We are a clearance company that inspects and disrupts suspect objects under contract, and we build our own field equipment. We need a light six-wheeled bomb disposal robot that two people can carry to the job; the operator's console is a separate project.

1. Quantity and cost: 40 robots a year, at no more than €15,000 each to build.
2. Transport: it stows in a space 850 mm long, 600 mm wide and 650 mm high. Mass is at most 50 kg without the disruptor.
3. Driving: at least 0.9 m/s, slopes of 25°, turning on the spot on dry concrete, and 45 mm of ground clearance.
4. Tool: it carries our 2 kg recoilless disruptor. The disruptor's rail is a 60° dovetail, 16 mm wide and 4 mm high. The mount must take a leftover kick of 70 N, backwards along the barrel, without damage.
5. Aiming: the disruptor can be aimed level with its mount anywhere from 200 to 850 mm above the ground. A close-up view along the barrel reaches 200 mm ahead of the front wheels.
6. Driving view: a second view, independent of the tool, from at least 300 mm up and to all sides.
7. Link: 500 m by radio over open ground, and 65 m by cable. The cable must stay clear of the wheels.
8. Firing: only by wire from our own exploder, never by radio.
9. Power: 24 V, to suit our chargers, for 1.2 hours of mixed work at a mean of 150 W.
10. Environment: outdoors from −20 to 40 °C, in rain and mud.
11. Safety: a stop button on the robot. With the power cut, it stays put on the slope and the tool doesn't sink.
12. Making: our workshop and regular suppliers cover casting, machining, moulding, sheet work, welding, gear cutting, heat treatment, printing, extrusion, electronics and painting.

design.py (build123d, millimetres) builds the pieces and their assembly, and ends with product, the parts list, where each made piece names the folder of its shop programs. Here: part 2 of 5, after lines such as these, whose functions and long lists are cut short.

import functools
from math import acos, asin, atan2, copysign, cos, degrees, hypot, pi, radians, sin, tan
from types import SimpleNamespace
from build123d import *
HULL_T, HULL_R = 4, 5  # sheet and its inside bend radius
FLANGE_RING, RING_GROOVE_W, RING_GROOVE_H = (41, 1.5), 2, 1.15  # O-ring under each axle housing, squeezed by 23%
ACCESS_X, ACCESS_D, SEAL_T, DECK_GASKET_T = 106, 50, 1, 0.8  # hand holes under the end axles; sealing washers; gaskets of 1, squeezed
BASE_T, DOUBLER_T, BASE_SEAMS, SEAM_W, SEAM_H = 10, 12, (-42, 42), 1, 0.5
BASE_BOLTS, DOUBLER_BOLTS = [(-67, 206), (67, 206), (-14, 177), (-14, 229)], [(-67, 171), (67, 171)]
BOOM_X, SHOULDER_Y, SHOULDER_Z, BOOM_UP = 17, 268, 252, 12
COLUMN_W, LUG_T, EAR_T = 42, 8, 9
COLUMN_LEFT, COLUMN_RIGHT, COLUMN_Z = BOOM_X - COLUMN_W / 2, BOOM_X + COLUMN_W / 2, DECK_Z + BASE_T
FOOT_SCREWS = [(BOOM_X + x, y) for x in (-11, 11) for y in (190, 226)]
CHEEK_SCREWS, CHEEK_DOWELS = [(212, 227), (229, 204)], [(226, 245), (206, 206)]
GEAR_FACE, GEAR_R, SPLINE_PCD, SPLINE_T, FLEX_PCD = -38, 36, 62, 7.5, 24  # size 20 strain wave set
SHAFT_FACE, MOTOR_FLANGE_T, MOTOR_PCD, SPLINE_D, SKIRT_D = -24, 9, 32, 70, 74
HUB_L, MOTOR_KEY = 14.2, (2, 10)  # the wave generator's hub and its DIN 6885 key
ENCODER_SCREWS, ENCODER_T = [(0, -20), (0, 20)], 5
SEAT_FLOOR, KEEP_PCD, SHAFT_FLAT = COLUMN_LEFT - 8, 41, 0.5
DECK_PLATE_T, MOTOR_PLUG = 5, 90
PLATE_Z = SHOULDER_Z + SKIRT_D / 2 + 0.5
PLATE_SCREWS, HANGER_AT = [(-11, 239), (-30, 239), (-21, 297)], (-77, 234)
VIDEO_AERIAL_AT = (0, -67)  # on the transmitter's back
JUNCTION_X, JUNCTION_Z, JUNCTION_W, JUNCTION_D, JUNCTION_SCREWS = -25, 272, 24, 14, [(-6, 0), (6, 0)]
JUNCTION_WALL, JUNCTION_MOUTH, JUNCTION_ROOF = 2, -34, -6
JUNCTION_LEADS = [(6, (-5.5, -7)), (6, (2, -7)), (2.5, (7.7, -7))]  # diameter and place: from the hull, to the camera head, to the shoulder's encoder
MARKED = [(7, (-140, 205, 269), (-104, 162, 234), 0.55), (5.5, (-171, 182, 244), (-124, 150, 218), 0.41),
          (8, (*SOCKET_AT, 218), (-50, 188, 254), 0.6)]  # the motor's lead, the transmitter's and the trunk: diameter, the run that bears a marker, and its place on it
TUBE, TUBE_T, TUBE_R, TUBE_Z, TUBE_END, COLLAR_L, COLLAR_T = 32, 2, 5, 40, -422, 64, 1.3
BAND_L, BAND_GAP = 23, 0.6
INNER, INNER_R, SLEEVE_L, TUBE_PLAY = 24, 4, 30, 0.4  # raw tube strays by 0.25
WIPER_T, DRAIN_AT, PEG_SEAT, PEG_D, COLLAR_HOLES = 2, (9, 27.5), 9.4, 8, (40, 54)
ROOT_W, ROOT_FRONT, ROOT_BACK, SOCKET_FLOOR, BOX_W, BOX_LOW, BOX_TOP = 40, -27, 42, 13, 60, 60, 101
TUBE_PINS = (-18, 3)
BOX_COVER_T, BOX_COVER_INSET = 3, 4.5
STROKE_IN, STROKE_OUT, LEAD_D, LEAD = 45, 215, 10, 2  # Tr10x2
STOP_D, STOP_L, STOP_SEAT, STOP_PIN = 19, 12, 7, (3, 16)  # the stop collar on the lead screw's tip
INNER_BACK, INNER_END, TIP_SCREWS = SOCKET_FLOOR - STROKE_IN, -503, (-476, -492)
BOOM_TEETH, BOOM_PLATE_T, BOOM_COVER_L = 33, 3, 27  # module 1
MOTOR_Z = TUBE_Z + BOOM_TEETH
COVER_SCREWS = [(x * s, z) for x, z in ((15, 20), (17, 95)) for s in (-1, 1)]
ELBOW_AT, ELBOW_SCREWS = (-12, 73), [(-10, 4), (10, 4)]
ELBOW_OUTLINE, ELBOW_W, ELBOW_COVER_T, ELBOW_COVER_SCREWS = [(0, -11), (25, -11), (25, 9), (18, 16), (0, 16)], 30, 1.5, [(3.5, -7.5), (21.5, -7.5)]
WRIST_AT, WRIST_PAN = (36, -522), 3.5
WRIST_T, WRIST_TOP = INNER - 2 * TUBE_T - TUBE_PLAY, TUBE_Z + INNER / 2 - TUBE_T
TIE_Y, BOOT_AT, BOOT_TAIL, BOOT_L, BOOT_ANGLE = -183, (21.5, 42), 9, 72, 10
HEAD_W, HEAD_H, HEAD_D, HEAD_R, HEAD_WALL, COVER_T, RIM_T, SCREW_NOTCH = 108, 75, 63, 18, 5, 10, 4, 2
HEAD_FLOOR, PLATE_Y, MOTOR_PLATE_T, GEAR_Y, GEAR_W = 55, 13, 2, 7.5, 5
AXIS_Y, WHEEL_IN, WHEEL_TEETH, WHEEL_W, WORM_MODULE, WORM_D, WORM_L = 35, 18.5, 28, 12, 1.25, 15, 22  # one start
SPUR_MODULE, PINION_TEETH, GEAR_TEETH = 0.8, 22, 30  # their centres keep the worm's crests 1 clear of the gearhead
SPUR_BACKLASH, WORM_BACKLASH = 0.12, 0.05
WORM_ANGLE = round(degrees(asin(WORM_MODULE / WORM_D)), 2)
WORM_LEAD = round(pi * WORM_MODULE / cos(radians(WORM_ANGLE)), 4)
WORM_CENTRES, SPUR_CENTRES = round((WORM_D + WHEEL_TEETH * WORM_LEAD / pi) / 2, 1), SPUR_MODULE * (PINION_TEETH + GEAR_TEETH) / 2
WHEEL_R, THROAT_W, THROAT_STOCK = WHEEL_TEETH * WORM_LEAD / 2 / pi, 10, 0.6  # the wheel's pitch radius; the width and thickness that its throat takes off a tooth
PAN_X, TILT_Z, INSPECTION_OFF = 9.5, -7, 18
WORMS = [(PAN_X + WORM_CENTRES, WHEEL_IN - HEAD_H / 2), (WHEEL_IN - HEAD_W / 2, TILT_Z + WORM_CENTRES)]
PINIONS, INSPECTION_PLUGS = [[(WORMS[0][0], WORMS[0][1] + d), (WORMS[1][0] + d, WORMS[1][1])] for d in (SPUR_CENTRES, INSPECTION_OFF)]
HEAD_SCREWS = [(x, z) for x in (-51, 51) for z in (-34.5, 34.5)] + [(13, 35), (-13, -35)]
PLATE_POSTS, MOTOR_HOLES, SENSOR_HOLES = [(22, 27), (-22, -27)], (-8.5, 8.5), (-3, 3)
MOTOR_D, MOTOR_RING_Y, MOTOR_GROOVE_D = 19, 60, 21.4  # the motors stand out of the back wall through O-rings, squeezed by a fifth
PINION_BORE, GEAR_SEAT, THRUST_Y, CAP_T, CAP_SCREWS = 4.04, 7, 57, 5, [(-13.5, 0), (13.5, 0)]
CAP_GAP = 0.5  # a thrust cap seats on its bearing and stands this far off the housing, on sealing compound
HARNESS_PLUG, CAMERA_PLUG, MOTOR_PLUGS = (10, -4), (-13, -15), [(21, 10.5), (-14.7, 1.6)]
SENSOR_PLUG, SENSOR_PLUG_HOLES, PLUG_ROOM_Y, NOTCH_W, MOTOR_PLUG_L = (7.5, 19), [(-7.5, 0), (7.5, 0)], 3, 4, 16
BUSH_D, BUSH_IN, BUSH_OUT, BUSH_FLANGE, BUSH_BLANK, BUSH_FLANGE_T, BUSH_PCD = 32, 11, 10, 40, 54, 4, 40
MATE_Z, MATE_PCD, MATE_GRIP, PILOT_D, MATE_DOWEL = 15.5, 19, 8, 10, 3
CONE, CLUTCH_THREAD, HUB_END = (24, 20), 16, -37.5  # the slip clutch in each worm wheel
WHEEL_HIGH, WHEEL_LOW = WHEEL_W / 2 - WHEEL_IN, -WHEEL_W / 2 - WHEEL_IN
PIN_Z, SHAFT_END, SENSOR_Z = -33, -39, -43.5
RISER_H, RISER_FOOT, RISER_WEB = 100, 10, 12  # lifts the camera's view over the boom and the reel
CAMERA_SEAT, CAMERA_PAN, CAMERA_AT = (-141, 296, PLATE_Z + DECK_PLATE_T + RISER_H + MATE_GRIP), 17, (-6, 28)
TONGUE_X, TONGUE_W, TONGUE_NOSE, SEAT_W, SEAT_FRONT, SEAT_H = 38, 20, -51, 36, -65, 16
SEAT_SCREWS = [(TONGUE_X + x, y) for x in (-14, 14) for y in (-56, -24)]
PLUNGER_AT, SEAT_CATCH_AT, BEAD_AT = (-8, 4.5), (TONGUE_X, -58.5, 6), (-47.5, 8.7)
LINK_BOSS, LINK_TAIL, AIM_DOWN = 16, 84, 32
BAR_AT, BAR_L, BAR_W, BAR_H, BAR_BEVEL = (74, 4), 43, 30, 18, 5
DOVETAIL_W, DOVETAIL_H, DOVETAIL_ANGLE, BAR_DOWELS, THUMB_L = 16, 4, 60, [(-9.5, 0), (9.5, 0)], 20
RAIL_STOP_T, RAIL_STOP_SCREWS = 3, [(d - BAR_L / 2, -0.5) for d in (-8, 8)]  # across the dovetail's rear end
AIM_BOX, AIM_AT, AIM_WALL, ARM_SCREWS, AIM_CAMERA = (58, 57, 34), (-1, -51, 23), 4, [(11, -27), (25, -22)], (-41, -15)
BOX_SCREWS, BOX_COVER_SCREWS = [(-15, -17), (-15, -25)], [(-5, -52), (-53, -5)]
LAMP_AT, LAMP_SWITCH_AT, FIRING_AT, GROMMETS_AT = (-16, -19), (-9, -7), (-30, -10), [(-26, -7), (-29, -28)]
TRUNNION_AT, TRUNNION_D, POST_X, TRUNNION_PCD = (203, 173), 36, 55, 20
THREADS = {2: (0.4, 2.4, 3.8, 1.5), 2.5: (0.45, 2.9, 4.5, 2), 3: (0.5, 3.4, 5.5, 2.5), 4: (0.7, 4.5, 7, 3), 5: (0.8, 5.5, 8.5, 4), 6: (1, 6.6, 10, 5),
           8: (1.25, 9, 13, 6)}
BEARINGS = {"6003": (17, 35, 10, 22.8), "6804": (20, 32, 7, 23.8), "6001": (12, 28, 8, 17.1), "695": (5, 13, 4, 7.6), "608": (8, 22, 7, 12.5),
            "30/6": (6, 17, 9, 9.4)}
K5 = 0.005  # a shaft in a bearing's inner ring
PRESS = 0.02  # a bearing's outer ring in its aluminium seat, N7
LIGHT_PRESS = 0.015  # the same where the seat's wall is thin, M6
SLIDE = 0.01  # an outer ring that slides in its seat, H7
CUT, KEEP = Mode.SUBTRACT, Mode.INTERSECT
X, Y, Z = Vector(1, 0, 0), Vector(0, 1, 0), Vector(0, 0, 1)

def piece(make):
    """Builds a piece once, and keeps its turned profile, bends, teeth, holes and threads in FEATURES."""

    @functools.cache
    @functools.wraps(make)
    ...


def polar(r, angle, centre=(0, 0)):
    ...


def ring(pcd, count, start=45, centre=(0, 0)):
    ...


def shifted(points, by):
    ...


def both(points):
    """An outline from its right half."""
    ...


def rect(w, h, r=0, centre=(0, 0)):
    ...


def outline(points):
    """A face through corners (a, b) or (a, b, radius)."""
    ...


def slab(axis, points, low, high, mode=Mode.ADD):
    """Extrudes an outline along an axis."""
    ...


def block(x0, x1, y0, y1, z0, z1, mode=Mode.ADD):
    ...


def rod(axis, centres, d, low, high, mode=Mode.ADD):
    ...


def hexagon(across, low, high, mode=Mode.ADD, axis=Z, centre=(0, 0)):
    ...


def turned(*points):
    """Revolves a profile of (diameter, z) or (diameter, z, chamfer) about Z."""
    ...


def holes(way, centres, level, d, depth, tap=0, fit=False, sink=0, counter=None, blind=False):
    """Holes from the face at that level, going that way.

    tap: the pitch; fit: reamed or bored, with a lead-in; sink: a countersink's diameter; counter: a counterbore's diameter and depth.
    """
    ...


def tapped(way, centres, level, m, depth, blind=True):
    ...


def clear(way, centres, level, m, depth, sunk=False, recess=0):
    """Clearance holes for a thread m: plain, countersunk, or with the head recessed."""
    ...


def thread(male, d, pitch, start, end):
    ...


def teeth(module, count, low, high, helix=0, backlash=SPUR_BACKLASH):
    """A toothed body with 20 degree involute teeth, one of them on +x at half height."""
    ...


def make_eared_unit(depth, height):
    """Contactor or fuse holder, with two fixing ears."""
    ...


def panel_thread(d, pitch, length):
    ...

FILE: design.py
@piece
def make_floor_plug():
    """Shuts the hole through which an end axle gets its sprocket, spacer and clip"""
    with BuildPart() as p:
        turned((0, 0), (ACCESS_D - 6, 0), (ACCESS_D - 6, -HULL_T - 2), (ACCESS_D - 1, -HULL_T - 2), (ACCESS_D + 2, -HULL_T), (ACCESS_D + 0.6, -HULL_T), (ACCESS_D + 0.6, 0),
               (ACCESS_D + 8, 0), (ACCESS_D + 8, 3, 1.5), (0, 3))
    return p.part


@piece
def make_charging_socket():
    """It looks up from the right shelf, and the lid can't go on over the charger's plug: the batteries gas only into the open air"""
    with BuildPart() as p:
        add(make_eared_unit(16, 22))
        slab(Z, [(-8, -4), (5, -4), (8, -1.5), (8, 1.5), (5, 4), (-8, 4)], 14, 22, CUT)
    return p.part


@piece
def make_round_connector():
    """M12 panel socket with its keyed plug."""
    with BuildPart() as p:
        hexagon(17, 0, 3)
        turned((0, 3), (14, 3), (14, 6), (19, 6, 0.6), (19, 15, 0.6), (14, 15), (14, 20), (9, 24), (9, 29), (0, 29))
        panel_thread(12, 1, 4.5)
    return p.part


@piece
def make_breather():
    """Evens out the pressure in the shut hull"""
    with BuildPart() as p:
        hexagon(17, 0, 3)
        turned((0, 3), (16, 3), (16, 6, 1), (0, 6))
        panel_thread(12, 1, 6)
    return p.part


# ---------------------------------------------------------------- Pedestal and shoulder

SHOULDER = (SHOULDER_Y, SHOULDER_Z)
TRUNNION_SCREWS = ring(TRUNNION_PCD, 3, 30, TRUNNION_AT)
KEEP_SCREWS = ring(KEEP_PCD, 3, 90, SHOULDER)
JUNCTION_Y = SHOULDER_Y - GEAR_R
JUNCTION_ROOM = rect(JUNCTION_W - 2 * JUNCTION_WALL, JUNCTION_D - 2 * JUNCTION_WALL, 3.5, (0, -JUNCTION_D / 2))
CHEEK = [(222, 256), (200, 234, 8), (196, 196, 6), (226, 191, 6), (243, 191, 8)]


@piece
def make_pedestal_base():
    with BuildPart() as p:
        slab(Z, both([(56, 166, 3), (56, 192, 6), (78, 192, 4), (78, 220, 4), (54, 222, 6), (52, 238, 3)]), 0, BASE_T)
        clear(-Z, BASE_BOLTS, BASE_T, 8, BASE_T)
        clear(Z, FOOT_SCREWS, 0, 8, BASE_T, sunk=True)
        for x in BASE_SEAMS:
            block(x - SEAM_W / 2, x + SEAM_W / 2, 160, 240, BASE_T - SEAM_H, BASE_T, CUT)
    return p.part


@piece
def make_column():
    with BuildPart() as p:
        slab(X, [(178, COLUMN_Z), (238, COLUMN_Z), (241, 204, 20), (237, 256, 3), (217, 256, 8), (178, 186, 20)], COLUMN_LEFT, COLUMN_RIGHT)
        holes(-X, CHEEK_DOWELS, COLUMN_RIGHT, 5.98, COLUMN_W, fit=True)
        tapped(-X, CHEEK_SCREWS, COLUMN_RIGHT, 8, 14)
        tapped(X, CHEEK_SCREWS, COLUMN_LEFT, 8, 14)
        tapped(-X, TRUNNION_SCREWS, COLUMN_RIGHT, 5, 11.5)
        tapped(Z, FOOT_SCREWS, COLUMN_Z, 8, 12.5)
    return p.part


@piece
def make_gear_housing():
    """Holds the strain wave set and the left 6804 bearing, which locates the shaft; both seats are bored from one side."""
    with BuildPart() as p:
        front, back, low = SHOULDER_Y - GEAR_R, SHOULDER_Y + GEAR_R, SHOULDER_Z - GEAR_R
        slab(X, [(front, PLATE_Z), (front, low, GEAR_R), (back, low, GEAR_R), (back, PLATE_Z)], GEAR_FACE, COLUMN_LEFT)
        slab(X, [(SHOULDER_Y, 256), *CHEEK, (SHOULDER_Y, 230)], COLUMN_LEFT - LUG_T, COLUMN_LEFT)
        holes(X, SHOULDER, GEAR_FACE, 54, SEAT_FLOOR - GEAR_FACE, fit=True, blind=True)
        holes(X, SHOULDER, SEAT_FLOOR, 32 - PRESS, 7, fit=True, blind=True)
        holes(X, SHOULDER, SEAT_FLOOR + 7, 28.5, 1)
        tapped(-X, KEEP_SCREWS, COLUMN_LEFT, 4, COLUMN_LEFT - SEAT_FLOOR, False)
        holes(-X, CHEEK_DOWELS, COLUMN_LEFT, 6.03, LUG_T, fit=True)
        clear(X, CHEEK_SCREWS, COLUMN_LEFT - LUG_T, 8, LUG_T, sunk=True)
        tapped(X, ring(SPLINE_PCD, 8, 22.5, SHOULDER), GEAR_FACE, 3, 10)
        tapped(-Z, PLATE_SCREWS, PLATE_Z, 4, 8.5)
        tapped(Y, shifted(JUNCTION_SCREWS, (JUNCTION_X, JUNCTION_Z)), JUNCTION_Y, 3, 7)
    return p.part


@piece
def make_shoulder_ear():
    """Holds the right 6804 bearing, which only carries the shaft, and the encoder that reads the shaft's end."""
    with BuildPart() as p:
        top, back = PLATE_Z + 1.5, SHOULDER_Y + 24
        slab(X, [(back, top, 20), (227, top, 3), (222, 258, 10), *CHEEK[1:], (back, 234, 24)], COLUMN_RIGHT, COLUMN_RIGHT + EAR_T)
        holes(X, SHOULDER, COLUMN_RIGHT, 32 - PRESS, 7, fit=True, blind=True)
        holes(X, SHOULDER, COLUMN_RIGHT + 7, 28.5, 0.6, blind=True)
        holes(X, SHOULDER, COLUMN_RIGHT + 7.6, 10, EAR_T - 7.6)
        tapped(-X, shifted(ENCODER_SCREWS, SHOULDER), COLUMN_RIGHT + EAR_T, 3, EAR_T, False)
        holes(X, CHEEK_DOWELS, COLUMN_RIGHT, 6.03, EAR_T, fit=True)
        clear(-X, CHEEK_SCREWS, COLUMN_RIGHT + EAR_T, 8, EAR_T, sunk=True)
    return p.part


@piece
def make_shoulder_shaft():
    """z runs along the shoulder axis from the flexspline's face"""
    with BuildPart() as p:
        step, end = SEAT_FLOOR - SHAFT_FACE, COLUMN_RIGHT + 7 - SHAFT_FACE
        turned((0, -2), (11.98, -2, 0.4), (11.98, 0), (32, 0, 0.5), (32, step - 1.5, 0.5), (23.5, step - 1.5), (23.5, step), (20 + K5, step),
               (20 + K5, end, 0.8), (0, end))
        tapped(Z, ring(FLEX_PCD, 6, 0), 0, 5, 6.3)
        holes(-X, (0, BOOM_X - SHAFT_FACE), 10, 7.97, 20, fit=True)
        holes(-Z, (0, 0), end, 6.1, 1.5, blind=True)
    return p.part


@piece
def make_shoulder_encoder():
    """Its lead leaves along -x"""
    with BuildPart() as p:
        slab(Z, rect(22, 48, 8), 0, ENCODER_T)
        rod(Z, ENCODER_SCREWS, 3.2, 0, ENCODER_T, CUT)
    return p.part


@piece
def make_flexspline():
    with BuildPart() as p:
        turned((12, 0), (32, 0), (32, 2), (48, 2), (48, 13), (49.6, 13), (49.6, 21), (46.4, 21), (46.4, 3), (32, 3), (32, 5), (12, 5))
        rod(Z, ring(FLEX_PCD, 6, 0), 5.5, 0, 5, CUT)
    return p.part


@piece
def make_circular_spline():
    with BuildPart() as p:
        turned((50, -3), (53.98, -3, 0.3), (53.98, 0), (SPLINE_D, 0), (SPLINE_D, SPLINE_T), (50, SPLINE_T))
        rod(Z, ring(SPLINE_PCD, 8, 22.5), 3.4, 0, SPLINE_T, CUT)
    return p.part


@piece
def make_wave_generator():
    """As sold it is oval, and an Oldham coupling joins it to its keyed hub; drawn round and as one piece"""
    with BuildPart() as p:
        turned((8.02, 0), (46.2, 0), (46.2, 7), (15, 7), (15, HUB_L), (8.02, HUB_L))
        block(0, 5, -MOTOR_KEY[0] / 2, MOTOR_KEY[0] / 2, 0, HUB_L, CUT)
    return p.part


@piece
def make_motor_flange():
    """Its skirt fits over the circular spline's ground rim, and is bored in one chucking with the gearmotor's pilot."""
    with BuildPart() as p:
        turned((22, 1, 0.4), (48, 1), (48, 0), (SPLINE_D + 0.02, 0), (SPLINE_D + 0.02, -4, 0.5), (SKIRT_D, -4, 0.3), (SKIRT_D, MOTOR_FLANGE_T, 0.5),
               (22, MOTOR_FLANGE_T, 0.4))
        clear(-Z, ring(SPLINE_PCD, 8, 22.5), MOTOR_FLANGE_T, 3, MOTOR_FLANGE_T)
        clear(Z, ring(MOTOR_PCD, 4), 1, 3, MOTOR_FLANGE_T - 1, recess=3)
    return p.part


@piece
def make_shoulder_gearmotor():
    """Its plug points along -y."""
    with BuildPart() as p:
        turned((10.2, -2), (21.97, -2, 0.3), (21.97, 0), (40, 0), (40, 44), (38, 44), (38, 84), (40, 84), (40, 134, 2), (0, 134), (0, 6), (10.2, 6))
        slab(Y, rect(20, 22, 2, (18, MOTOR_PLUG)), -14, 8)
        for d, start, end in ((15, 14, 20), (19, 20, 29), (13, 29, 36), (9, 36, 44)):
            rod(Y, (19, MOTOR_PLUG), d, -end, -start)
        tapped(Z, ring(MOTOR_PCD, 4), 0, 3, 6)
    return p.part


def motor_key(mode=Mode.ADD):
    width, length = MOTOR_KEY
    slab(X, rect(width, length, width / 2, (0, HUB_L / 2)), 2.8, 2.8 + width, mode)


@piece
def make_keyed_shaft():
    """The shoulder gearmotor's output, in the wave generator's frame: an end screw clamps the hub against its shoulder."""
    with BuildPart() as p:
        top = SPLINE_T + MOTOR_FLANGE_T + 5.9
        turned((0, 0.3), (8, 0.3, 0.3), (8, HUB_L), (10, HUB_L), (10, top), (0, top))
        motor_key(CUT)
        tapped(Z, (0, 0), 0.3, 3, 8)
    return p.part


@piece
def make_motor_key():
    with BuildPart() as p:
        motor_key()
    return p.part


@piece
def make_motor_shaft(d, length):
    with BuildPart() as p:
        turned((0, -length), (d, -length, 0.3), (d, 5.9), (0, 5.9))
        block(-d, d, d / 2 - SHAFT_FLAT, d, -length, -2, CUT)
    return p.part


@piece
def make_camera_plate():
    """Covers the gear housing and reaches out to the camera head."""
    with BuildPart() as p:
        slab(Z, [(-123, 227, 2), (COLUMN_LEFT, 227, 1), (COLUMN_LEFT, 304, 1), (-40, 304, 2), (-40, 283, 3), (-123, 283, 2)], 0, DECK_PLATE_T)
        clear(-Z, PLATE_SCREWS + [HANGER_AT], DECK_PLATE_T, 4, DECK_PLATE_T, sunk=True)
        clear(Z, shifted(SEAT_SCREWS, CAMERA_SEAT), 0, 4, DECK_PLATE_T, sunk=True)
    return p.part


@piece
def make_junction_box():
    """Origin on the gear housing's front. The leads of the camera head and the shoulder's encoder are spliced in a blind pocket, which the grommet shuts from below."""
    with BuildPart() as p:
        slab(Y, both([(JUNCTION_W / 2, JUNCTION_MOUTH, 1), (JUNCTION_W / 2, 8, 2)]), -JUNCTION_D, 0)
        slab(Z, JUNCTION_ROOM, JUNCTION_MOUTH, JUNCTION_ROOF, CUT)
        clear(Y, JUNCTION_SCREWS, -JUNCTION_D, 3, JUNCTION_D, sunk=True)
    return p.part


@piece
def make_junction_grommet():
    with BuildPart() as p:
        slab(Z, JUNCTION_ROOM, JUNCTION_MOUTH, JUNCTION_MOUTH + 6)
        for d, centre in JUNCTION_LEADS:
            rod(Z, centre, d, JUNCTION_MOUTH, JUNCTION_ROOF, CUT)
    return p.part


@piece
def make_marker(lead, length):
    """A sleeve round one of the marked leads."""
    with BuildPart() as p:
        rod(Z, (0, 0), MARKED[lead][0] + 1.4, -length / 2, length / 2)
        rod(Z, (0, 0), MARKED[lead][0], -length, length, CUT)
    return p.part


@piece
def make_transmitter():
    """Hangs by its post under the camera plate; its angled plug points to the left."""
    with BuildPart() as p:
        rod(Z, (0, 0), 10, -32, 0)
        slab(Y, rect(36, 42, 2, (0, -53)), -11, 6)
        rod(Y, (0, -58), 11, -13, -11)
        rod(Y, [(-8, -58), (8, -58)], 3.5, -12.5, -11)
        hexagon(6, 18, 21, axis=X, centre=(-7.5, -41))
        rod(X, (-7.5, -41), 5, 21, 29)
        for d, start, end in ((11, -32, -18), (21, -38, -32), (17, -72, -38), (19, -104, -72)):
            rod(X, (-1, -41), d, start, end)
        rod(Y, (-95, -41), 17, -20, -1)
        rod(Y, (-95, -41), 11, -27, -20)
        tapped(-Z, (0, 0), 0, 4, 9)
        holes(-Y, VIDEO_AERIAL_AT, 6, 6, 7, tap=0.75, blind=True)
    return p.part


@piece
def make_video_aerial():
    """A quarter wave on an angled plug; it hangs behind the hull, in free sight of the operator"""
    with BuildPart() as p:
        hexagon(9, 0, 6)
        rod(Z, (0, 0), 8, 6, 34)
        rod(X, (0, 29.5), 6, 0, 62)
        panel_thread(6, 0.75, 5)
    return p.part


@piece
def make_camera_riser():
    """In the seat's frame: stands on the camera plate and carries the head's seat. Its upper screws are reached between its flanges"""
    with BuildPart() as p:
        front, back, top, foot = SEAT_FRONT, -14, -DECK_PLATE_T, RISER_FOOT - RISER_H
        web_front, web_back = -40 - RISER_WEB / 2, -40 + RISER_WEB / 2
        slab(X, [(front, -RISER_H), (back, -RISER_H), (back, foot), (web_back, foot, 3), (web_back, top, 3), (back, top), (back, 0), (front, 0), (front, top),
                 (web_front, top, 3), (web_front, foot, 3), (front, foot)], TONGUE_X - SEAT_W / 2, TONGUE_X + SEAT_W / 2)
        clear(Z, SEAT_SCREWS, top, 4, DECK_PLATE_T, sunk=True)
        tapped(Z, SEAT_SCREWS, -RISER_H, 4, RISER_FOOT, False)
    return p.part


@piece
def make_head_bracket():
    """The camera head's seat: with the riser it makes a tunnel, into which the head's foot slides from behind."""
    with BuildPart() as p:
        left, right, half = TONGUE_X - SEAT_W / 2, TONGUE_X + SEAT_W / 2, TONGUE_W / 2 + 0.05
        slab(Z, [(left, SEAT_FRONT, 2), (right, SEAT_FRONT, 2), (right, 1, 2), (left + 6, 1, 2), (left + 6, -10, 6), (left, -17)], 0, SEAT_H)
        slab(Z, rect(TONGUE_W, 40, 3.5, (TONGUE_X, SEAT_FRONT)), SEAT_CATCH_AT[2], SEAT_H, CUT)
        slab(Z, [(TONGUE_X - half, TONGUE_NOSE, 3.5), (TONGUE_X + half, TONGUE_NOSE, 3.5), (TONGUE_X + half, 9), (0, 9), (0, -17), (TONGUE_X - half, -17, 3.5)], 0,
             MATE_GRIP + 0.1, CUT)
        tapped(Z, SEAT_SCREWS, 0, 4, 8.5)
        tapped(-Z, (TONGUE_X, SEAT_CATCH_AT[1] + 1.5), SEAT_CATCH_AT[2], 3, SEAT_CATCH_AT[2], False)
        tapped(-X, PLUNGER_AT, right, 5, right - TONGUE_X - half, False)
    return p.part


@piece
def make_head_foot():
    """Stays on the camera head. The plunger's pin locks its tongue in the seat, and the catch bears in the groove on its nose"""
    with BuildPart() as p:
        left, right = TONGUE_X - TONGUE_W / 2, TONGUE_X + TONGUE_W / 2
        slab(Z, [(left, TONGUE_NOSE, 4), (right, TONGUE_NOSE, 4), (right, 3, 4), (17, 16, 20), (-16, 16, 16), (-16, -16, 16), (left, -16, 3.5)], 0, MATE_GRIP)
        block(left, right, BEAD_AT[0] - 1.3, BEAD_AT[0] + 1.3, MATE_GRIP - 0.6, MATE_GRIP, CUT)
        holes(-Z, (0, 0), MATE_GRIP, PILOT_D, 3, fit=True, blind=True)
        holes(-Z, (MATE_PCD / 2, 0), MATE_GRIP, MATE_DOWEL + 0.05, 4, blind=True)
        clear(Z, ring(MATE_PCD, 4), 0, 3, MATE_GRIP)
        holes(-X, PLUNGER_AT, right, 3.1, 6)
    return p.part


@piece
def make_bracket_catch():
    """Its sprung bead presses the foot's tongue down, so that the head doesn't rattle. Drawn shut and as one piece"""
    with BuildPart() as p:
        y, z = BEAD_AT[0] - SEAT_CATCH_AT[1], BEAD_AT[1] - SEAT_CATCH_AT[2]
        slab(Z, rect(19, 12, 2), 0, 2)
        for x in (-9.5, 7.5):
            block(x, x + 2, -4, 4, 2, 9)
        rod(X, (-4, 7.5), 4.5, -9.5, 9.5)
        slab(X, [(5, 2), (5.8, 2), (5.8, 7.5), (y - 0.5, z), (y + 0.5, z), (5.8, 9), (5, 9)], -6.5, 6.5)
        rod(X, (y, z), 2.6, -6.5, 6.5)
        rod(Z, (0, 1.5), 3.4, 0, 2, CUT)
    return p.part


@piece
def make_index_plunger():
    """Drawn as one piece, with its pin in the head's foot"""
    with BuildPart() as p:
        turned((0, -12), (3, -12, 0.5), (3, 0), (7, 0), (7, 1.5), (4, 1.5), (4, 4), (8.5, 4, 0.5), (8.5, 17, 0.5), (0, 17))
        panel_thread(5, 0.8, 7)
    return p.part


# ---------------------------------------------------------------- Boom

NUT_Y = INNER_BACK - SLEEVE_L / 2
GUIDE_Y = TUBE_END + WIPER_T + SLEEVE_L / 2
GUIDE_SCREWS = [(0, TUBE_END + d) for d in COLLAR_HOLES]  # they hold only the collar, behind the sleeve and 1.5 off the inner tube, and get 0.5 N m
STOP_Y = INNER_BACK - SLEEVE_L - STROKE_OUT
BOX_MIDDLE = (0, (BOX_LOW + BOX_TOP) / 2)
FRONT_SCREWS = [at[:2] for at in rect(BOX_W - 2 * BOX_COVER_INSET, BOX_TOP - BOX_LOW - 2 * BOX_COVER_INSET, 0, BOX_MIDDLE)]
BOOM_GEAR_Y = ROOT_BACK + BOOM_PLATE_T + 3
BOOM_MOTOR_HOLES = ring(22, 3, 90, (0, MOTOR_Z))
COVER_OUTLINE = both([(ROOT_W / 2, 15, 3), (ROOT_W / 2, 52, 6), (23, BOX_LOW, 6), (23, BOX_TOP, 2)])


def square_tube(size, wall, r, front, back):
    slab(Y, rect(size, size, r, (0, TUBE_Z)), front, back)
    slab(Y, rect(size - 2 * wall, size - 2 * wall, r - wall, (0, TUBE_Z)), front, back, CUT)


@piece
def make_boom_root():
    """Hub, tube socket and the telescope's motor box in one; the motor is plugged in through the pocket in front."""
    with BuildPart() as p:
        slab(X, [(ROOT_FRONT, BOX_LOW), (ROOT_FRONT, -24, 24), (14, -24, 24), (ROOT_BACK, 15), (ROOT_BACK, BOX_LOW)], -ROOT_W / 2, ROOT_W / 2)
        block(-BOX_W / 2, BOX_W / 2, ROOT_FRONT, ROOT_BACK, BOX_LOW, BOX_TOP)
        slab(Y, rect(TUBE + 0.4, TUBE + 0.4, TUBE_R - 0.5, (0, TUBE_Z)), ROOT_FRONT, SOCKET_FLOOR, CUT)
        slab(Y, rect(40, 32, 6.5, BOX_MIDDLE), ROOT_FRONT, ROOT_FRONT + 20, CUT)
        holes(-X, (0, 0), ROOT_W / 2, 20.02, ROOT_W, fit=True)
        holes(Z, (0, 0), -24, 8, 48, fit=True)
        holes(-Y, (0, TUBE_Z), ROOT_BACK, 22 - PRESS, 14, fit=True, blind=True)
        holes(-Y, (0, TUBE_Z), ROOT_BACK - 14, 16, ROOT_BACK - 14 - SOCKET_FLOOR)
        holes(-Y, (0, MOTOR_Z), ROOT_BACK, 29, 66, blind=True)
        tapped(-Y, COVER_SCREWS, ROOT_BACK, 3, 7)
        for s in (-1, 1):
            holes(X * -s, [(y, TUBE_Z) for y in TUBE_PINS], s * ROOT_W / 2, 4, 4, fit=True)
        holes(-X, DRAIN_AT, ROOT_W / 2, 3, 5)
        tapped(Y, FRONT_SCREWS, ROOT_FRONT, 3, 6)
        holes(-X, ELBOW_AT, BOX_W / 2, 8, 11)
        tapped(-X, shifted(ELBOW_SCREWS, ELBOW_AT), BOX_W / 2, 3, 7)
    return p.part


@piece
def make_motor_box_cover():
    with BuildPart() as p:
        slab(Y, rect(BOX_W, BOX_TOP - BOX_LOW, 1, BOX_MIDDLE), -BOX_COVER_T, 0)
        clear(Y, FRONT_SCREWS, -BOX_COVER_T, 3, BOX_COVER_T, sunk=True)
    return p.part


@piece
def make_boom_motor_plate():
    """Carries the telescope's gearmotor and shuts in the lead screw's bearings"""
    with BuildPart() as p:
        slab(Y, COVER_OUTLINE, 0, BOOM_PLATE_T)
        rod(Y, (0, TUBE_Z), 18, 0, BOOM_PLATE_T, CUT)
        rod(Y, (0, MOTOR_Z), 12.2, 0, BOOM_PLATE_T, CUT)
        rod(Y, COVER_SCREWS, 3.4, 0, BOOM_PLATE_T, CUT)
        clear(-Y, BOOM_MOTOR_HOLES, BOOM_PLATE_T, 3, BOOM_PLATE_T, sunk=True)
    return p.part


@piece
def make_boom_gear_cover():
    with BuildPart() as p:
        slab(Y, COVER_OUTLINE, 0, BOOM_COVER_L)
        slab(Y, rect(36.4, BOOM_TEETH + 36.4, 18.2, (0, (TUBE_Z + MOTOR_Z) / 2)), 0, BOOM_COVER_L - 3, CUT)
        clear(-Y, COVER_SCREWS, BOOM_COVER_L, 3, BOOM_COVER_L, recess=5)
    return p.part


@piece
def make_boom_gear():
    with BuildPart() as p:
        turned((0, 8), (18, 8), (18, 16, 0.4), (0, 16))
        teeth(1, BOOM_TEETH, 0, 8)
        holes(-Z, (0, 0), 16, 8.02, 16, fit=True)
        tapped(-Y, (0, 12), 9, 4, 6, False)
    return p.part


@piece
def make_boom_gearmotor():
    with BuildPart() as p:
        turned((8.2, -2), (12, -2), (12, 0), (28, 0), (28, 24), (26, 24), (26, 65, 1), (0, 65), (0, 6), (8.2, 6))
        tapped(Z, ring(22, 3, 0), 0, 3, 6)
    return p.part


@piece
def make_lead_screw():
    """Cut from 10 mm bar; z runs along the boom. The nut goes on over the collar's seat. The thread, which runs out ahead of the journal, is drawn plain"""
    with BuildPart() as p:
        tip, shoulder, end = STOP_Y - STOP_L, ROOT_BACK - 14, BOOM_GEAR_Y + 15.5
        turned((0, tip), (STOP_SEAT - 0.04, tip, 0.5), (STOP_SEAT - 0.04, STOP_Y), (LEAD_D, STOP_Y, 0.5), (LEAD_D, shoulder), (8 + K5, shoulder), (8 + K5, end, 0.5), (0, end))
        thread(True, LEAD_D, LEAD, (0, 0, shoulder - 4 * LEAD), (0, 0, STOP_Y))
        block(-4, 4, 4 - SHAFT_FLAT, 5, BOOM_GEAR_Y + 8, end, CUT)
        tapped(-Z, (0, 0), end, 4, 8.5)
        holes(-Y, (0, STOP_Y - STOP_L / 2), STOP_SEAT / 2, STOP_PIN[0], STOP_SEAT)
    return p.part


@piece
def make_stop_collar():
    """Pinned on the lead screw's tip: it is the telescope's outer stop, and steadies the screw in the inner tube"""
    with BuildPart() as p:
        turned((STOP_SEAT, -STOP_L / 2), (STOP_D, -STOP_L / 2, 1), (STOP_D, STOP_L / 2), (STOP_SEAT, STOP_L / 2))
        holes(-Y, (0, 0), STOP_D / 2, STOP_PIN[0], STOP_D)
    return p.part


@piece
def make_lead_nut():
    """Greased"""
    with BuildPart() as p:
        across = INNER - 2 * TUBE_T - TUBE_PLAY
        slab(Y, rect(across, across, 2), -SLEEVE_L / 2, SLEEVE_L / 2)
        holes(Y, (0, 0), -SLEEVE_L / 2, LEAD_D, SLEEVE_L, tap=LEAD)
        for s in (-1, 1):
            holes(X * -s, (0, 0), s * across / 2, 4, 5.5, tap=THREADS[4][0], counter=(7.2, across / 2 - PEG_SEAT))
    return p.part

@piece
def make_outer_tube():
    with BuildPart() as p:
        square_tube(TUBE, TUBE_T, TUBE_R, TUBE_END, SOCKET_FLOOR)
        for s in (-1, 1):
            holes(X * -s, [(y, TUBE_Z) for y in TUBE_PINS], s * TUBE / 2, 4.2, TUBE_T)
            holes(X * -s, (GUIDE_Y, TUBE_Z), s * TUBE / 2, PEG_D, TUBE_T)
        holes(-X, DRAIN_AT, TUBE / 2, 3, 5)
        tapped(Z, GUIDE_SCREWS, TUBE_Z - TUBE / 2, 4, TUBE_T, False)
    return p.part


@piece
def make_collar():
    with BuildPart() as p:
        square_tube(TUBE + 3, COLLAR_T, TUBE_R + 1.5, TUBE_END, TUBE_END + COLLAR_L)
        clear(Z, GUIDE_SCREWS, TUBE_Z - TUBE / 2 - 1.5, 4, 1.5)
    return p.part


@piece
def make_collar_band():
    """Stays on the tube behind the collar."""
    with BuildPart() as p:
        square_tube(TUBE + 3, COLLAR_T, TUBE_R + 1.5, 0, BAND_L)
    return p.part


@piece
def make_inner_tube():
    with BuildPart() as p:
        square_tube(INNER, TUBE_T, INNER_R, INNER_END, INNER_BACK)
        for s in (-1, 1):
            holes(X * -s, (NUT_Y, TUBE_Z), s * INNER / 2, THREADS[4][2] + 0.1, TUBE_T)
        clear(-Z, [(0, y) for y in TIP_SCREWS], TUBE_Z + INNER / 2, 4, TUBE_T)
    return p.part


@piece
def make_guide_sleeve():
    """One rides on the inner tube's rear end, on the heads of the nut's screws; the other sits in the outer tube's mouth, on two pegs"""
    with BuildPart() as p:
        outside = TUBE - 2 * TUBE_T - TUBE_PLAY
        slab(Y, rect(outside, outside, TUBE_R - 1.5), -SLEEVE_L / 2, SLEEVE_L / 2)
        slab(Y, rect(INNER + TUBE_PLAY, INNER + TUBE_PLAY, INNER_R), -SLEEVE_L, SLEEVE_L, CUT)
        for s in (-1, 1):
            holes(X * -s, (0, 0), s * outside / 2, THREADS[4][2] + 0.1, 2)
    return p.part


@piece
def make_guide_peg():
    """Stands in the outer tube's side, under the collar. Its shoulder rests on the sleeve, so that its tip stays 0.3 short of the running face"""
    with BuildPart() as p:
        turned((0, -1.3), (THREADS[4][2], -1.3, 0.2), (THREADS[4][2], 0), (PEG_D - 0.05, 0), (PEG_D - 0.05, TUBE_T + TUBE_PLAY / 2), (0, TUBE_T + TUBE_PLAY / 2))
    return p.part


@piece
def make_wiper():
    """Greased felt that keeps rain and grit out of the outer tube's mouth. Drawn free, so that it stands into the inner tube by the guide's play"""
    with BuildPart() as p:
        slab(Y, rect(TUBE - 2 * TUBE_T, TUBE - 2 * TUBE_T, TUBE_R - TUBE_T), 0, WIPER_T)
        slab(Y, rect(INNER - 2 * TUBE_PLAY, INNER - 2 * TUBE_PLAY, INNER_R - TUBE_PLAY), 0, WIPER_T, CUT)
    return p.part


@piece
def make_wrist_bracket():
    """Its square plug is bonded and screwed into the inner tube, which it seals; it carries the wrist's pan flange beside the tube."""
    with BuildPart() as p:
        (x, y), side, low, high = WRIST_AT, INNER / 2, WRIST_TOP - WRIST_T, WRIST_TOP
        slab(Z, [(-side, INNER_END), (-side, y - 2, 6), (x - 18, y - 2, 6), (x - 18, y - 16, 1), (x + 6, y - 16, 1), (x + 16, y - 6, 1),
                 (x + 16, INNER_END, 14)], low, high)
        slab(Y, rect(WRIST_T, WRIST_T, INNER_R - TUBE_T, (0, (low + high) / 2)), INNER_END, INNER_END + 36)
        holes(-Z, WRIST_AT, high, PILOT_D, 3, fit=True, blind=True)
        holes(-Z, (x + MATE_PCD / 2, y), high, MATE_DOWEL + 0.05, 4, blind=True)
        clear(Z, ring(MATE_PCD, 4, 45, WRIST_AT), low, 3, WRIST_T, recess=WRIST_T - MATE_GRIP)
        tapped(-Z, [(0, y) for y in TIP_SCREWS], high, 4, WRIST_T, False)
    return p.part


@piece
def make_connector_elbow():
    """Origin on the motor box's right side; its socket looks down."""
    with BuildPart() as p:
        slab(Y, ELBOW_OUTLINE, -ELBOW_W / 2, ELBOW_W / 2)
        holes(X, (0, 0), 0, 10, 19, blind=True)
        holes(Z, (14, 0), -11, 12, 7, tap=1, blind=True)
        clear(-X, ELBOW_SCREWS, 25, 3, 25, recess=11)
        holes(Y, (12, -4), -ELBOW_W / 2, 8, ELBOW_W / 2, blind=True)
        tapped(Y, ELBOW_COVER_SCREWS, -ELBOW_W / 2, 2, 4.5)
    return p.part


@piece
def make_elbow_cover():
    """Shuts the hole through which the socket's leads are led round the corner; it is bedded in sealing compound."""
    with BuildPart() as p:
        slab(Y, ELBOW_OUTLINE, -ELBOW_COVER_T, 0)
        clear(Y, ELBOW_COVER_SCREWS, -ELBOW_COVER_T, 2, ELBOW_COVER_T, sunk=True)
    return p.part


@piece
def make_cable_tie():
    """Goes round the tube and the tail of the boot."""
    with BuildPart() as p:
        rod(Y, BOOT_AT, BOOT_TAIL + 2.4, -2, 2)
        square_tube(TUBE + 2.4, 1.2, TUBE_R + 1.2, -2, 2)
        block(TUBE / 2 + 0.6, TUBE / 2 + 7, -3, 3, TUBE_Z + 7, TUBE_Z + 13)
        rod(Y, BOOT_AT, BOOT_TAIL, -3, 3, CUT)
    return p.part


@piece
def make_boot():
    """The moulded boot in which the boom's lead branches; origin under the tie."""
    with BuildPart() as p:
        turned((6.2, -4), (BOOT_TAIL, -4), (BOOT_TAIL, 8), (17, 28), (17, BOOT_L - 12), (11, BOOT_L - 6), (11, BOOT_L), (6.2, BOOT_L))
    return p.part


# ---------------------------------------------------------------- Aiming head: the same for the wrist and the camera

ROOM = (HEAD_W - 2 * HEAD_WALL, HEAD_H - 2 * HEAD_WALL, HEAD_R - HEAD_WALL)
RIM_OUTLINE = rect(HEAD_W + 2, HEAD_H + 2, 4)
LEDGE_Y = PLATE_Y + MOTOR_PLATE_T
WORM_TIP, WORM_ROOT, WORM_GAP = WORM_D + 2 * WORM_MODULE, WORM_D - 2.5 * WORM_MODULE, WORM_LEAD / 2 - 2.5 * WORM_MODULE * tan(radians(20))
SENSORS = [(PAN_X, -SENSOR_Z - HEAD_H / 2), (-SENSOR_Z - HEAD_W / 2, TILT_Z)]
MOTOR_SCREWS = [(PINIONS[0][0] + d, PINIONS[0][1]) for d in MOTOR_HOLES] + [(PINIONS[1][0], PINIONS[1][1] + d) for d in MOTOR_HOLES]
SENSOR_SCREWS = ([(SENSORS[0][0] + d, SENSORS[0][1]) for d in SENSOR_HOLES] + [(SENSORS[1][0], SENSORS[1][1] + d) for d in SENSOR_HOLES]
                 + shifted(SENSOR_PLUG_HOLES, SENSOR_PLUG))


def room_outline(inset):
    return rect(ROOM[0] - 2 * inset, ROOM[1] - 2 * inset, ROOM[2] - inset)


@piece
def make_head_housing():
    with BuildPart() as p:
        slab(Y, rect(HEAD_W, HEAD_H, HEAD_R), COVER_T, HEAD_D)
        fillet(p.faces().sort_by(Axis.Y)[-1].edges(), 3)
        slab(Y, RIM_OUTLINE, COVER_T, COVER_T + RIM_T)
        slab(Y, room_outline(0), COVER_T, LEDGE_Y, CUT)
        (w, h, r), (x, z) = ROOM, PLATE_POSTS[0]
        half = [(w / 2, -h / 2, r), (w / 2, h / 2, r), (x + 9, h / 2, 5.5), (x + 4, z - 4, 3), (x - 4, z - 4, 3), (x - 9, h / 2, 5.5)]
        slab(Y, half + [(-a, -b, c) for a, b, c in half], LEDGE_Y, HEAD_FLOOR, CUT)
        holes(-Y, WORMS, HEAD_D, BEARINGS["30/6"][1] + SLIDE, HEAD_D - THRUST_Y, fit=True, blind=True)
        holes(-Y, WORMS, THRUST_Y, 14, THRUST_Y - HEAD_FLOOR)
        tapped(-Y, shifted(CAP_SCREWS, WORMS[0]) + shifted([at[::-1] for at in CAP_SCREWS], WORMS[1]), HEAD_D, 3, 5.3)
        holes(-Y, MOTOR_PLUGS, HEAD_D, 5, HEAD_D - HEAD_FLOOR, tap=0.5)
        holes(-Y, PINIONS, HEAD_D, MOTOR_D + 0.3, HEAD_D - HEAD_FLOOR, fit=True)
        rod(Y, PINIONS, MOTOR_GROOVE_D, MOTOR_RING_Y - RING_GROOVE_W / 2, MOTOR_RING_Y + RING_GROOVE_W / 2, CUT)
        holes(-Y, [HARNESS_PLUG, CAMERA_PLUG], HEAD_D, 12, HEAD_D - HEAD_FLOOR, tap=1)
        tapped(Y, HEAD_SCREWS[:4], COVER_T, 2.5, RIM_T, False)
        tapped(Y, HEAD_SCREWS[4:], COVER_T, 2.5, 6)
        tapped(Y, PLATE_POSTS, LEDGE_Y, 3, 7)
        for way, centre, level in ((Z, (PAN_X, AXIS_Y), -HEAD_H / 2), (X, (AXIS_Y, TILT_Z), -HEAD_W / 2)):
            holes(way, centre, level, BUSH_D, HEAD_WALL + 0.6, fit=True)
            tapped(way, ring(BUSH_PCD, 4, 45, centre), level, 3, HEAD_WALL + 0.5, False)
    return p.part


@piece
def make_head_cover():
    """It, its plugs, the thrust caps and the output bushes are bedded in sealing compound, which isn't drawn"""
    with BuildPart() as p:
        slab(Y, RIM_OUTLINE, 0, COVER_T)
        slab(Y, room_outline(0.05), COVER_T, PLATE_Y - 0.2)
        for centres, count in ((WORMS, GEAR_TEETH), (PINIONS, PINION_TEETH)):
            rod(Y, centres, SPUR_MODULE * (count + 2) + 1.6, GEAR_Y - 0.5, PLATE_Y, CUT)
        for (x, z), s in zip(WORMS, (1, -1)):
            slab(Y, rect(30, 30, 0, (x + 8 * s, z - 8 * s)), COVER_T, PLATE_Y, CUT)
        rod(Y, PLATE_POSTS, 8, COVER_T + 0.5, PLATE_Y, CUT)
        slab(Y, rect(14, 19, 3.5, (SENSOR_PLUG[0] - 1, SENSOR_PLUG[1] + 4.5)), PLUG_ROOM_Y, PLATE_Y, CUT)
        for x, z in HEAD_SCREWS:
            slab(Y, rect(12 if abs(x) > ROOM[0] / 2 else 7, 12, 3.2, (x + copysign(2.5, x) * (abs(x) > ROOM[0] / 2), z + copysign(2.5, z))), 0, SCREW_NOTCH, CUT)
        holes(-Y, WORMS, GEAR_Y - 0.5, BEARINGS["695"][1] + SLIDE, 5.5, fit=True, blind=True)
        holes(-Y, WORMS, 1.5, 11, 1.5)
        holes(Y, INSPECTION_PLUGS, 0, 16, GEAR_Y - 0.5, tap=1, counter=(18, 1.5))
        clear(Y, HEAD_SCREWS, SCREW_NOTCH, 2.5, COVER_T - SCREW_NOTCH)
    return p.part


@piece
def make_thrust_plug():
    """Shuts the bore of the worm's front bearing, and leaves that 0.4 to float."""
    with BuildPart() as p:
        turned((0, 0), (10.9, 0, 0.2), (10.9, 1.5), (12.9, 1.5), (12.9, 2.6), (0, 2.6))
    return p.part


@piece
def make_thrust_cap():
    """Clamps the outer ring of the worm's double-row bearing against its shoulder; its screws get 0.6 N m"""
    with BuildPart() as p:
        _, outside, width, _ = BEARINGS["30/6"]
        proud = THRUST_Y + width - HEAD_D - CAP_GAP
        slab(Z, rect(35, 21, 10), 0, CAP_T)
        rod(Z, (0, 0), 20, CAP_T, 7)
        holes(Z, (0, 0), 0, outside + 0.05, proud, fit=True, blind=True)
        holes(Z, (0, 0), proud, 14, 3, blind=True)
        clear(Z, CAP_SCREWS, 0, 3, CAP_T)
    return p.part


@piece
def make_motor_connector():
    """M5 panel socket with the plug of a motor's lead, which passes the motor's own hole"""
    with BuildPart() as p:
        hexagon(7, 0, 2)
        turned((0, 2), (6.5, 2), (6.5, 11), (4, 13), (4, MOTOR_PLUG_L), (0, MOTOR_PLUG_L))
        panel_thread(5, 0.5, 4.5)
    return p.part


@piece
def make_encoder_connector():
    """Screwed behind the motor plate; its plug stands out in front"""
    with BuildPart() as p:
        slab(Z, rect(20, 6, 1), 0, 6)
        slab(Z, rect(8, 4.5, 0.5), PLUG_ROOM_Y + 1 - LEDGE_Y, 0)
        tapped(Z, SENSOR_PLUG_HOLES, 0, 2, 4)
    return p.part


@piece
def make_inspection_plug():
    with BuildPart() as p:
        turned((0, 0), (17.4, 0, 0.2), (17.4, 1.5), (14.6, 1.5), (14.6, 3), (16, 3), (16, 6.5, 0.6), (0, 6.5))
        thread(True, 16, 1, (0, 0, 3), (0, 0, 6.5))
        holes(Z, ring(10, 4, 0), 0, 2, 2, blind=True)
    return p.part


@piece
def make_motor_plate():
    """Carries both gearmotors, both angle sensors and their socket, whose lead lies in the open notch; the worms pass through it with their gears on"""
    with BuildPart() as p:
        slab(Y, room_outline(0.1), 0, MOTOR_PLATE_T)
        rod(Y, WORMS, WORM_TIP + 1, 0, MOTOR_PLATE_T, CUT)
        rod(Y, PINIONS, 8.1, 0, MOTOR_PLATE_T, CUT)
        rod(Y, PLATE_POSTS, 3.4, 0, MOTOR_PLATE_T, CUT)
        slab(Y, rect(8.6, 5.1, 0.5, SENSOR_PLUG), 0, MOTOR_PLATE_T, CUT)
        slab(Y, rect(NOTCH_W, 2 * NOTCH_W, NOTCH_W / 2, (SENSOR_PLUG[0], ROOM[1] / 2)), 0, MOTOR_PLATE_T, CUT)
        clear(Y, MOTOR_SCREWS + SENSOR_SCREWS, 0, 2, MOTOR_PLATE_T, sunk=True)
    return p.part


@piece
def make_head_gearmotor(gearhead, length, tail):
    """A 19 mm motor on a 22 mm planetary gearhead; its lead leaves the rear end. tail: the cap there, if it has one."""
    with BuildPart() as p:
        turned((4.2, -1.5), (8, -1.5), (8, 0), (22, 0), (22, gearhead), (MOTOR_D, gearhead), (MOTOR_D, length, 1), (0, length), (0, 6), (4.2, 6))
        if tail:
            turned((0, length), (11, length), (11, length + 4, 1), (5, length + 4), (5, length + tail, 1), (0, length + tail))
        tapped(Z, [(0, d) for d in MOTOR_HOLES], 0, 2, 4)
    return p.part


@piece
def make_angle_sensor():
    with BuildPart() as p:
        slab(Z, rect(10, 6, 1), 0, 28)
        tapped(Z, [(d, 0) for d in SENSOR_HOLES], 0, 2, 4)
    return p.part


@piece
def make_pinion():
    """Slides on the gearmotor's flatted 4 mm shaft and is bonded there"""
    with BuildPart() as p:
        teeth(SPUR_MODULE, PINION_TEETH, 0, GEAR_W)
        rod(Z, (0, 0), PINION_BORE, 0, GEAR_W, CUT)
        block(-2, 2, PINION_BORE / 2 - SHAFT_FLAT, PINION_BORE / 2 + 0.5, 0, GEAR_W)
    return p.part


@piece
def make_worm_gear():
    """The spur gear that is pressed on a worm"""
    with BuildPart() as p:
        teeth(SPUR_MODULE, GEAR_TEETH, 0, GEAR_W)
        holes(-Z, (0, 0), GEAR_W, GEAR_SEAT, GEAR_W, fit=True)
    return p.part


@piece
def make_worm():
    """One start, right hand; a gap faces +x at z = 0. Its thread is hardened and polished, and runs in polyglycol worm-gear grease, NLGI 1.

    The rear bearing is clamped on it and takes the thrust both ways
    """
    with BuildPart() as p:
        front, gear, back, half = GEAR_Y - 0.5 - AXIS_Y, GEAR_Y + GEAR_W - AXIS_Y, THRUST_Y - AXIS_Y, WORM_L / 2
        end, deep = back + BEARINGS["30/6"][2] - 0.2, 2.5 * WORM_MODULE
        turned((0, front - 4), (5 + K5, front - 4, 0.4), (5 + K5, front), (GEAR_SEAT + 0.025, front, 0.2), (GEAR_SEAT + 0.025, gear), (9, gear), (9, -half),
               (WORM_TIP, -half, 3), (WORM_TIP, half, 3), (9, half), (9, back), (6 + K5, back), (6 + K5, end, 0.4), (0, end))
        flare = deep * tan(radians(20))
        gap = Plane.XZ * outline([(WORM_ROOT / 2, -WORM_GAP / 2), (WORM_ROOT / 2 + deep, -WORM_GAP / 2 - flare), (WORM_ROOT / 2 + deep, WORM_GAP / 2 + flare),
                                  (WORM_ROOT / 2, WORM_GAP / 2)])
        one_turn = Solid.sweep(gap, Wire([Edge.make_helix(WORM_LEAD, WORM_LEAD, WORM_D / 2)]), is_frenet=True)
        for k in range(-4, 4):
            add(Pos(0, 0, k * WORM_LEAD) * one_turn, mode=CUT)
        tapped(-Z, (0, 0), end, 3, 8.5)
    return p.part


def wheel_flank(z, reach, side):
    """Radius and angle on the wheel, z off its middle, of what the worm's flank touches so far from its own axis."""
    r, x, slope = hypot(reach, z), WORM_CENTRES - reach, tan(radians(20))
    along_worm = WORM_LEAD * atan2(z, reach) / 2 / pi + side * (WORM_LEAD / 4 + WORM_BACKLASH / 2 - (r - WORM_D / 2) * slope)
    y = (WHEEL_R - x) / (WORM_LEAD * z / r ** 2 / 2 / pi + side * slope * reach / r)
    return hypot(x, y), degrees(atan2(y, x) - (y - along_worm) / WHEEL_R)


def throat_section(z):
    """What a hob of the worm's form takes out of one gap, z off the wheel's middle."""
    deep, shallow = ((WORM_TIP / 2 + 0.3) ** 2 - z ** 2) ** 0.5, WORM_ROOT / 2
    at = lambda r, angle: Vector(*polar(r, angle), z - WHEEL_IN)
    low, high = [[wheel_flank(z, deep + (shallow - deep) * k / 4, side) for k in range(5)] for side in (-1, 1)]
    root = Edge.make_three_point_arc(at(*low[0]), at(WORM_CENTRES - deep, (low[0][1] + high[0][1]) / 2), at(*high[0]))
    falling, rising = [Edge.make_spline([at(*p) for p in flank], parameters=list(range(5))) for flank in (low[::-1], high)]
    return Wire([falling, root, rising, Edge.make_line(rising @ 1, falling @ 0)])


@piece
def make_worm_wheel():
    """z runs outward from the housing's face. Its teeth are throated: each flank wraps the worm and bears on it along a line 7.5 long"""
    with BuildPart() as p:
        teeth(WORM_MODULE, WHEEL_TEETH, WHEEL_LOW, WHEEL_HIGH, WORM_ANGLE, WORM_BACKLASH - THROAT_STOCK)
        rod(Z, (0, 0), 26, WHEEL_LOW, WHEEL_HIGH, CUT)
        turned((CONE[1], WHEEL_LOW), (28, WHEEL_LOW), (28, WHEEL_HIGH), (CONE[0], WHEEL_HIGH))
        throat = Solid.make_loft([throat_section(k * THROAT_W / 4) for k in range(-2, 3)])
        with PolarLocations(0, WHEEL_TEETH, 180 / WHEEL_TEETH):
            add(throat, mode=CUT)
    return p.part


@piece
def make_clutch_hub():
    """A disc spring presses the worm wheel on its cone. The nut is set on the bench to slip a quarter above the rated torque, before the motor stalls:

    the wrist's at 10 N m (1250 N), the camera's at 2.5 N m (310 N)
    """
    with BuildPart() as p:
        step, relief = WHEEL_LOW + 0.6, CLUTCH_THREAD - 1.4
        small = CONE[0] + (CONE[1] - CONE[0]) * (WHEEL_HIGH - step) / WHEEL_W
        turned((0, HUB_END), (CLUTCH_THREAD, HUB_END, 0.6), (CLUTCH_THREAD, step - 1.5), (relief, step - 1.5), (relief, step), (small, step), (CONE[0], WHEEL_HIGH),
               (16.5, WHEEL_HIGH), (16.5, -BUSH_IN), (0, -BUSH_IN))
        thread(True, CLUTCH_THREAD, 1, (0, 0, step - 1.5), (0, 0, HUB_END))
        holes(Z, (0, 0), HUB_END, 12, -BUSH_IN - HUB_END, fit=True)
        holes(Y, (0, PIN_Z), -CLUTCH_THREAD / 2, 4, CLUTCH_THREAD, fit=True)
    return p.part


@piece
def make_clutch_spring(t, height):
    """As fitted."""
    with BuildPart() as p:
        turned((16.3, 0), (17.3, 0), (31.5, height - t), (31.5, height), (30.5, height), (16.3, t))
    return p.part


@piece
def make_clutch_nut():
    with BuildPart() as p:
        hexagon(22, -4, 0)
        holes(-Z, (0, 0), 0, CLUTCH_THREAD, 4, tap=1)
    return p.part


@piece
def make_output_bush():
    """Seats for two 6001 bearings."""
    with BuildPart() as p:
        _, outside, width, _ = BEARINGS["6001"]
        seat, spigot = outside - LIGHT_PRESS, BUSH_D - 0.04
        turned((seat, -BUSH_IN, 0.4), (spigot, -BUSH_IN, 0.5), (spigot, 0), (BUSH_BLANK, 0), (BUSH_BLANK, BUSH_FLANGE_T), (34, BUSH_FLANGE_T), (34, BUSH_OUT, 0.5),
               (seat, BUSH_OUT, 0.4), (seat, BUSH_OUT - width), (25, BUSH_OUT - width), (25, width - BUSH_IN), (seat, width - BUSH_IN))
        slab(Z, rect(BUSH_FLANGE, BUSH_FLANGE, 4), -BUSH_IN, BUSH_OUT, KEEP)
        clear(-Z, ring(BUSH_PCD, 4), BUSH_FLANGE_T, 3, BUSH_FLANGE_T)
    return p.part


@piece
def make_output_shaft():
    with BuildPart() as p:
        turned((0, SHAFT_END), (11.98, SHAFT_END, 0.5), (11.98, -BUSH_IN - 1), (12 + K5, -BUSH_IN - 0.5), (12 + K5, BUSH_OUT), (16.5, BUSH_OUT), (16.5, BUSH_OUT + 0.5),
               (27, BUSH_OUT + 0.5, 0.3), (27, MATE_Z, 0.3), (PILOT_D - 0.03, MATE_Z), (PILOT_D - 0.03, MATE_Z + 2.5, 0.4), (0, MATE_Z + 2.5))
        tapped(-Z, ring(MATE_PCD, 4), MATE_Z, 3, MATE_Z - BUSH_OUT - 0.5, False)
        holes(-Z, (MATE_PCD / 2, 0), MATE_Z, MATE_DOWEL - 0.015, MATE_Z - BUSH_OUT - 0.5, fit=True)
        holes(Z, (0, 0), SHAFT_END, 6.1, 3, blind=True)
        holes(Y, (0, PIN_Z), -6, 4, 12, fit=True)
    return p.part


# ---------------------------------------------------------------- Cameras and tool link: origin on a tilt flange


def aimed(points, origin=(0, 0)):
    """Points (y, z) along and across the line of aim, as they lie on the link."""
    c, s = cos(radians(AIM_DOWN)), sin(radians(AIM_DOWN))
    return shifted([(y * c - z * s, y * s + z * c, *r) for y, z, *r in points], origin)


CAMERA_ARM_X = -MATE_GRIP - LINK_BOSS - AIM_AT[0]
DOVETAIL_FLOOR = DOVETAIL_H - BAR_H / 2


def mate_holes(thickness):
    holes(-X, (0, 0), 0, PILOT_D, 3, fit=True, blind=True)
    holes(-X, (0, MATE_PCD / 2), 0, MATE_DOWEL + 0.05, 4, blind=True)
    clear(X, ring(MATE_PCD, 4), -thickness, 3, thickness, recess=thickness - MATE_GRIP)


@piece
def make_tool_link():
    with BuildPart() as p:
        under_bar = aimed([(-BAR_W / 2 - 2, -BAR_H / 2, 6), (BAR_W / 2 + 2, -BAR_H / 2, 2)], BAR_AT)
        slab(X, [(LINK_TAIL, 17, 2), (-21, 17, 14), (-39, -31, 4), (-19, -44, 4), (8, -16, 12), *under_bar], -MATE_GRIP, 0)
        slab(X, rect(26, 26, 4), -MATE_GRIP - LINK_BOSS, -MATE_GRIP)
        mate_holes(MATE_GRIP + LINK_BOSS)
        tapped(-X, aimed(shifted(ARM_SCREWS, AIM_AT[1:])), 0, 4, MATE_GRIP, False)
        clear(-X, BAR_AT, 0, 5, MATE_GRIP)
        holes(-X, aimed(BAR_DOWELS, BAR_AT), 0, 4 - 0.015, MATE_GRIP, fit=True)
    return p.part


@piece
def make_tool_bar():
    """Carries a recoilless disruptor of 2 kg. Its dovetail lies parallel to the aiming camera, and a barrel in it passes 36 under the camera's box.

    The tool's rail goes in from the front, up to the rail stop, and a wing screw clamps it there. What kick is left pushes the rail on the stop with some 70 N,
    which is 7.6 N m on the pan clutch and 280 N on the outer tilt bearing
    """
    with BuildPart() as p:
        middle, w, h = -BAR_L / 2, BAR_W / 2, BAR_H / 2
        slab(X, both([(w, -h), (w, h - BAR_BEVEL), (w - BAR_BEVEL, h)]), -BAR_L, 0)
        neck = DOVETAIL_W / 2 - DOVETAIL_H / tan(radians(DOVETAIL_ANGLE))
        slab(Y, shifted(both([(neck, -h), (DOVETAIL_W / 2, DOVETAIL_FLOOR)]), (middle, 0)), -w, w, CUT)
        holes(-X, BAR_DOWELS, 0, 4.05, 9, sink=4.8, blind=True)
        tapped(-X, (0, 0), 0, 5, THUMB_L - MATE_GRIP + 1.5)
        tapped(Z, (middle, 0), DOVETAIL_FLOOR, 5, BAR_H - DOVETAIL_H, False)
        tapped(-Y, RAIL_STOP_SCREWS, BAR_W / 2, 4, 8)
    return p.part


@piece
def make_rail_stop():
    """In the tool bar's frame: shuts the dovetail's rear end and takes the kick. It ends 0.5 short of the bar's underside, so that the barrel passes it"""
    with BuildPart() as p:
        slab(Y, rect(30, 12, 2, (-BAR_L / 2, -2.5)), BAR_W / 2, BAR_W / 2 + RAIL_STOP_T)
        clear(-Y, RAIL_STOP_SCREWS, BAR_W / 2 + RAIL_STOP_T, 4, RAIL_STOP_T)
    return p.part


@piece
def make_thumb_screw():
    """One draws the tool bar up on its two dowels; the other clamps the tool's rail, and is drawn with its tip on it."""
    with BuildPart() as p:
        rod(Z, (0, 0), 9, 0, 5)
        slab(Y, rect(11, 13, 2, (0, 11)), -2.5, 2.5)
        rod(Y, (0, 12), 4, -2.5, 2.5, CUT)
        panel_thread(5, 0.8, THUMB_L)
    return p.part


@piece
def make_camera_arm():
    """In the box's frame: it butts on the box's back."""
    with BuildPart() as p:
        slab(X, [(0, -12.5), (22, -10.5, 6), (33, -10.5, 2), (33, -34, 2), (0, -34)], CAMERA_ARM_X, CAMERA_ARM_X + LINK_BOSS)
        clear(X, ARM_SCREWS, CAMERA_ARM_X, 4, LINK_BOSS, recess=4)
        tapped(Y, BOX_SCREWS, 0, 3, 5)
    return p.part


@piece
def make_camera_box():
    """Origin at its upper rear right corner."""
    with BuildPart() as p:
        w, l, h = AIM_BOX
        slab(Y, [(0, -h), (0, 0, 3), (-w, 0, 3), (-w, -h)], -l, 0)
        a = AIM_WALL
        slab(Z, [(-a, -a, 4.5), (-w + a + 8, -a, 3.5), (-w + a, -a - 8, 3.5), (-w + a, -l + a, 4.5), (-a - 8, -l + a, 3.5), (-a, -l + a + 8, 3.5)], -h, -3, CUT)
        holes(-Y, AIM_CAMERA, 0, 20.1, l)
        holes(Y, LAMP_AT, -l, 18.1, 15)
        clear(-Y, BOX_SCREWS, 0, 3, AIM_WALL)
        holes(-Y, LAMP_SWITCH_AT, 0, 6, AIM_WALL + 2, tap=0.75)
        holes(-Y, GROMMETS_AT, 0, 6, AIM_WALL)
        tapped(-X, FIRING_AT, 0, 5, AIM_WALL, False)
        tapped(Z, BOX_COVER_SCREWS, -h, 3, 6)
    return p.part


@piece
def make_camera_box_cover():
    with BuildPart() as p:
        slab(Z, rect(*AIM_BOX[:2], 1, (-AIM_BOX[0] / 2, -AIM_BOX[1] / 2)), -2, 0)
        rod(Z, BOX_COVER_SCREWS, 3.4, -2, 0, CUT)
    return p.part
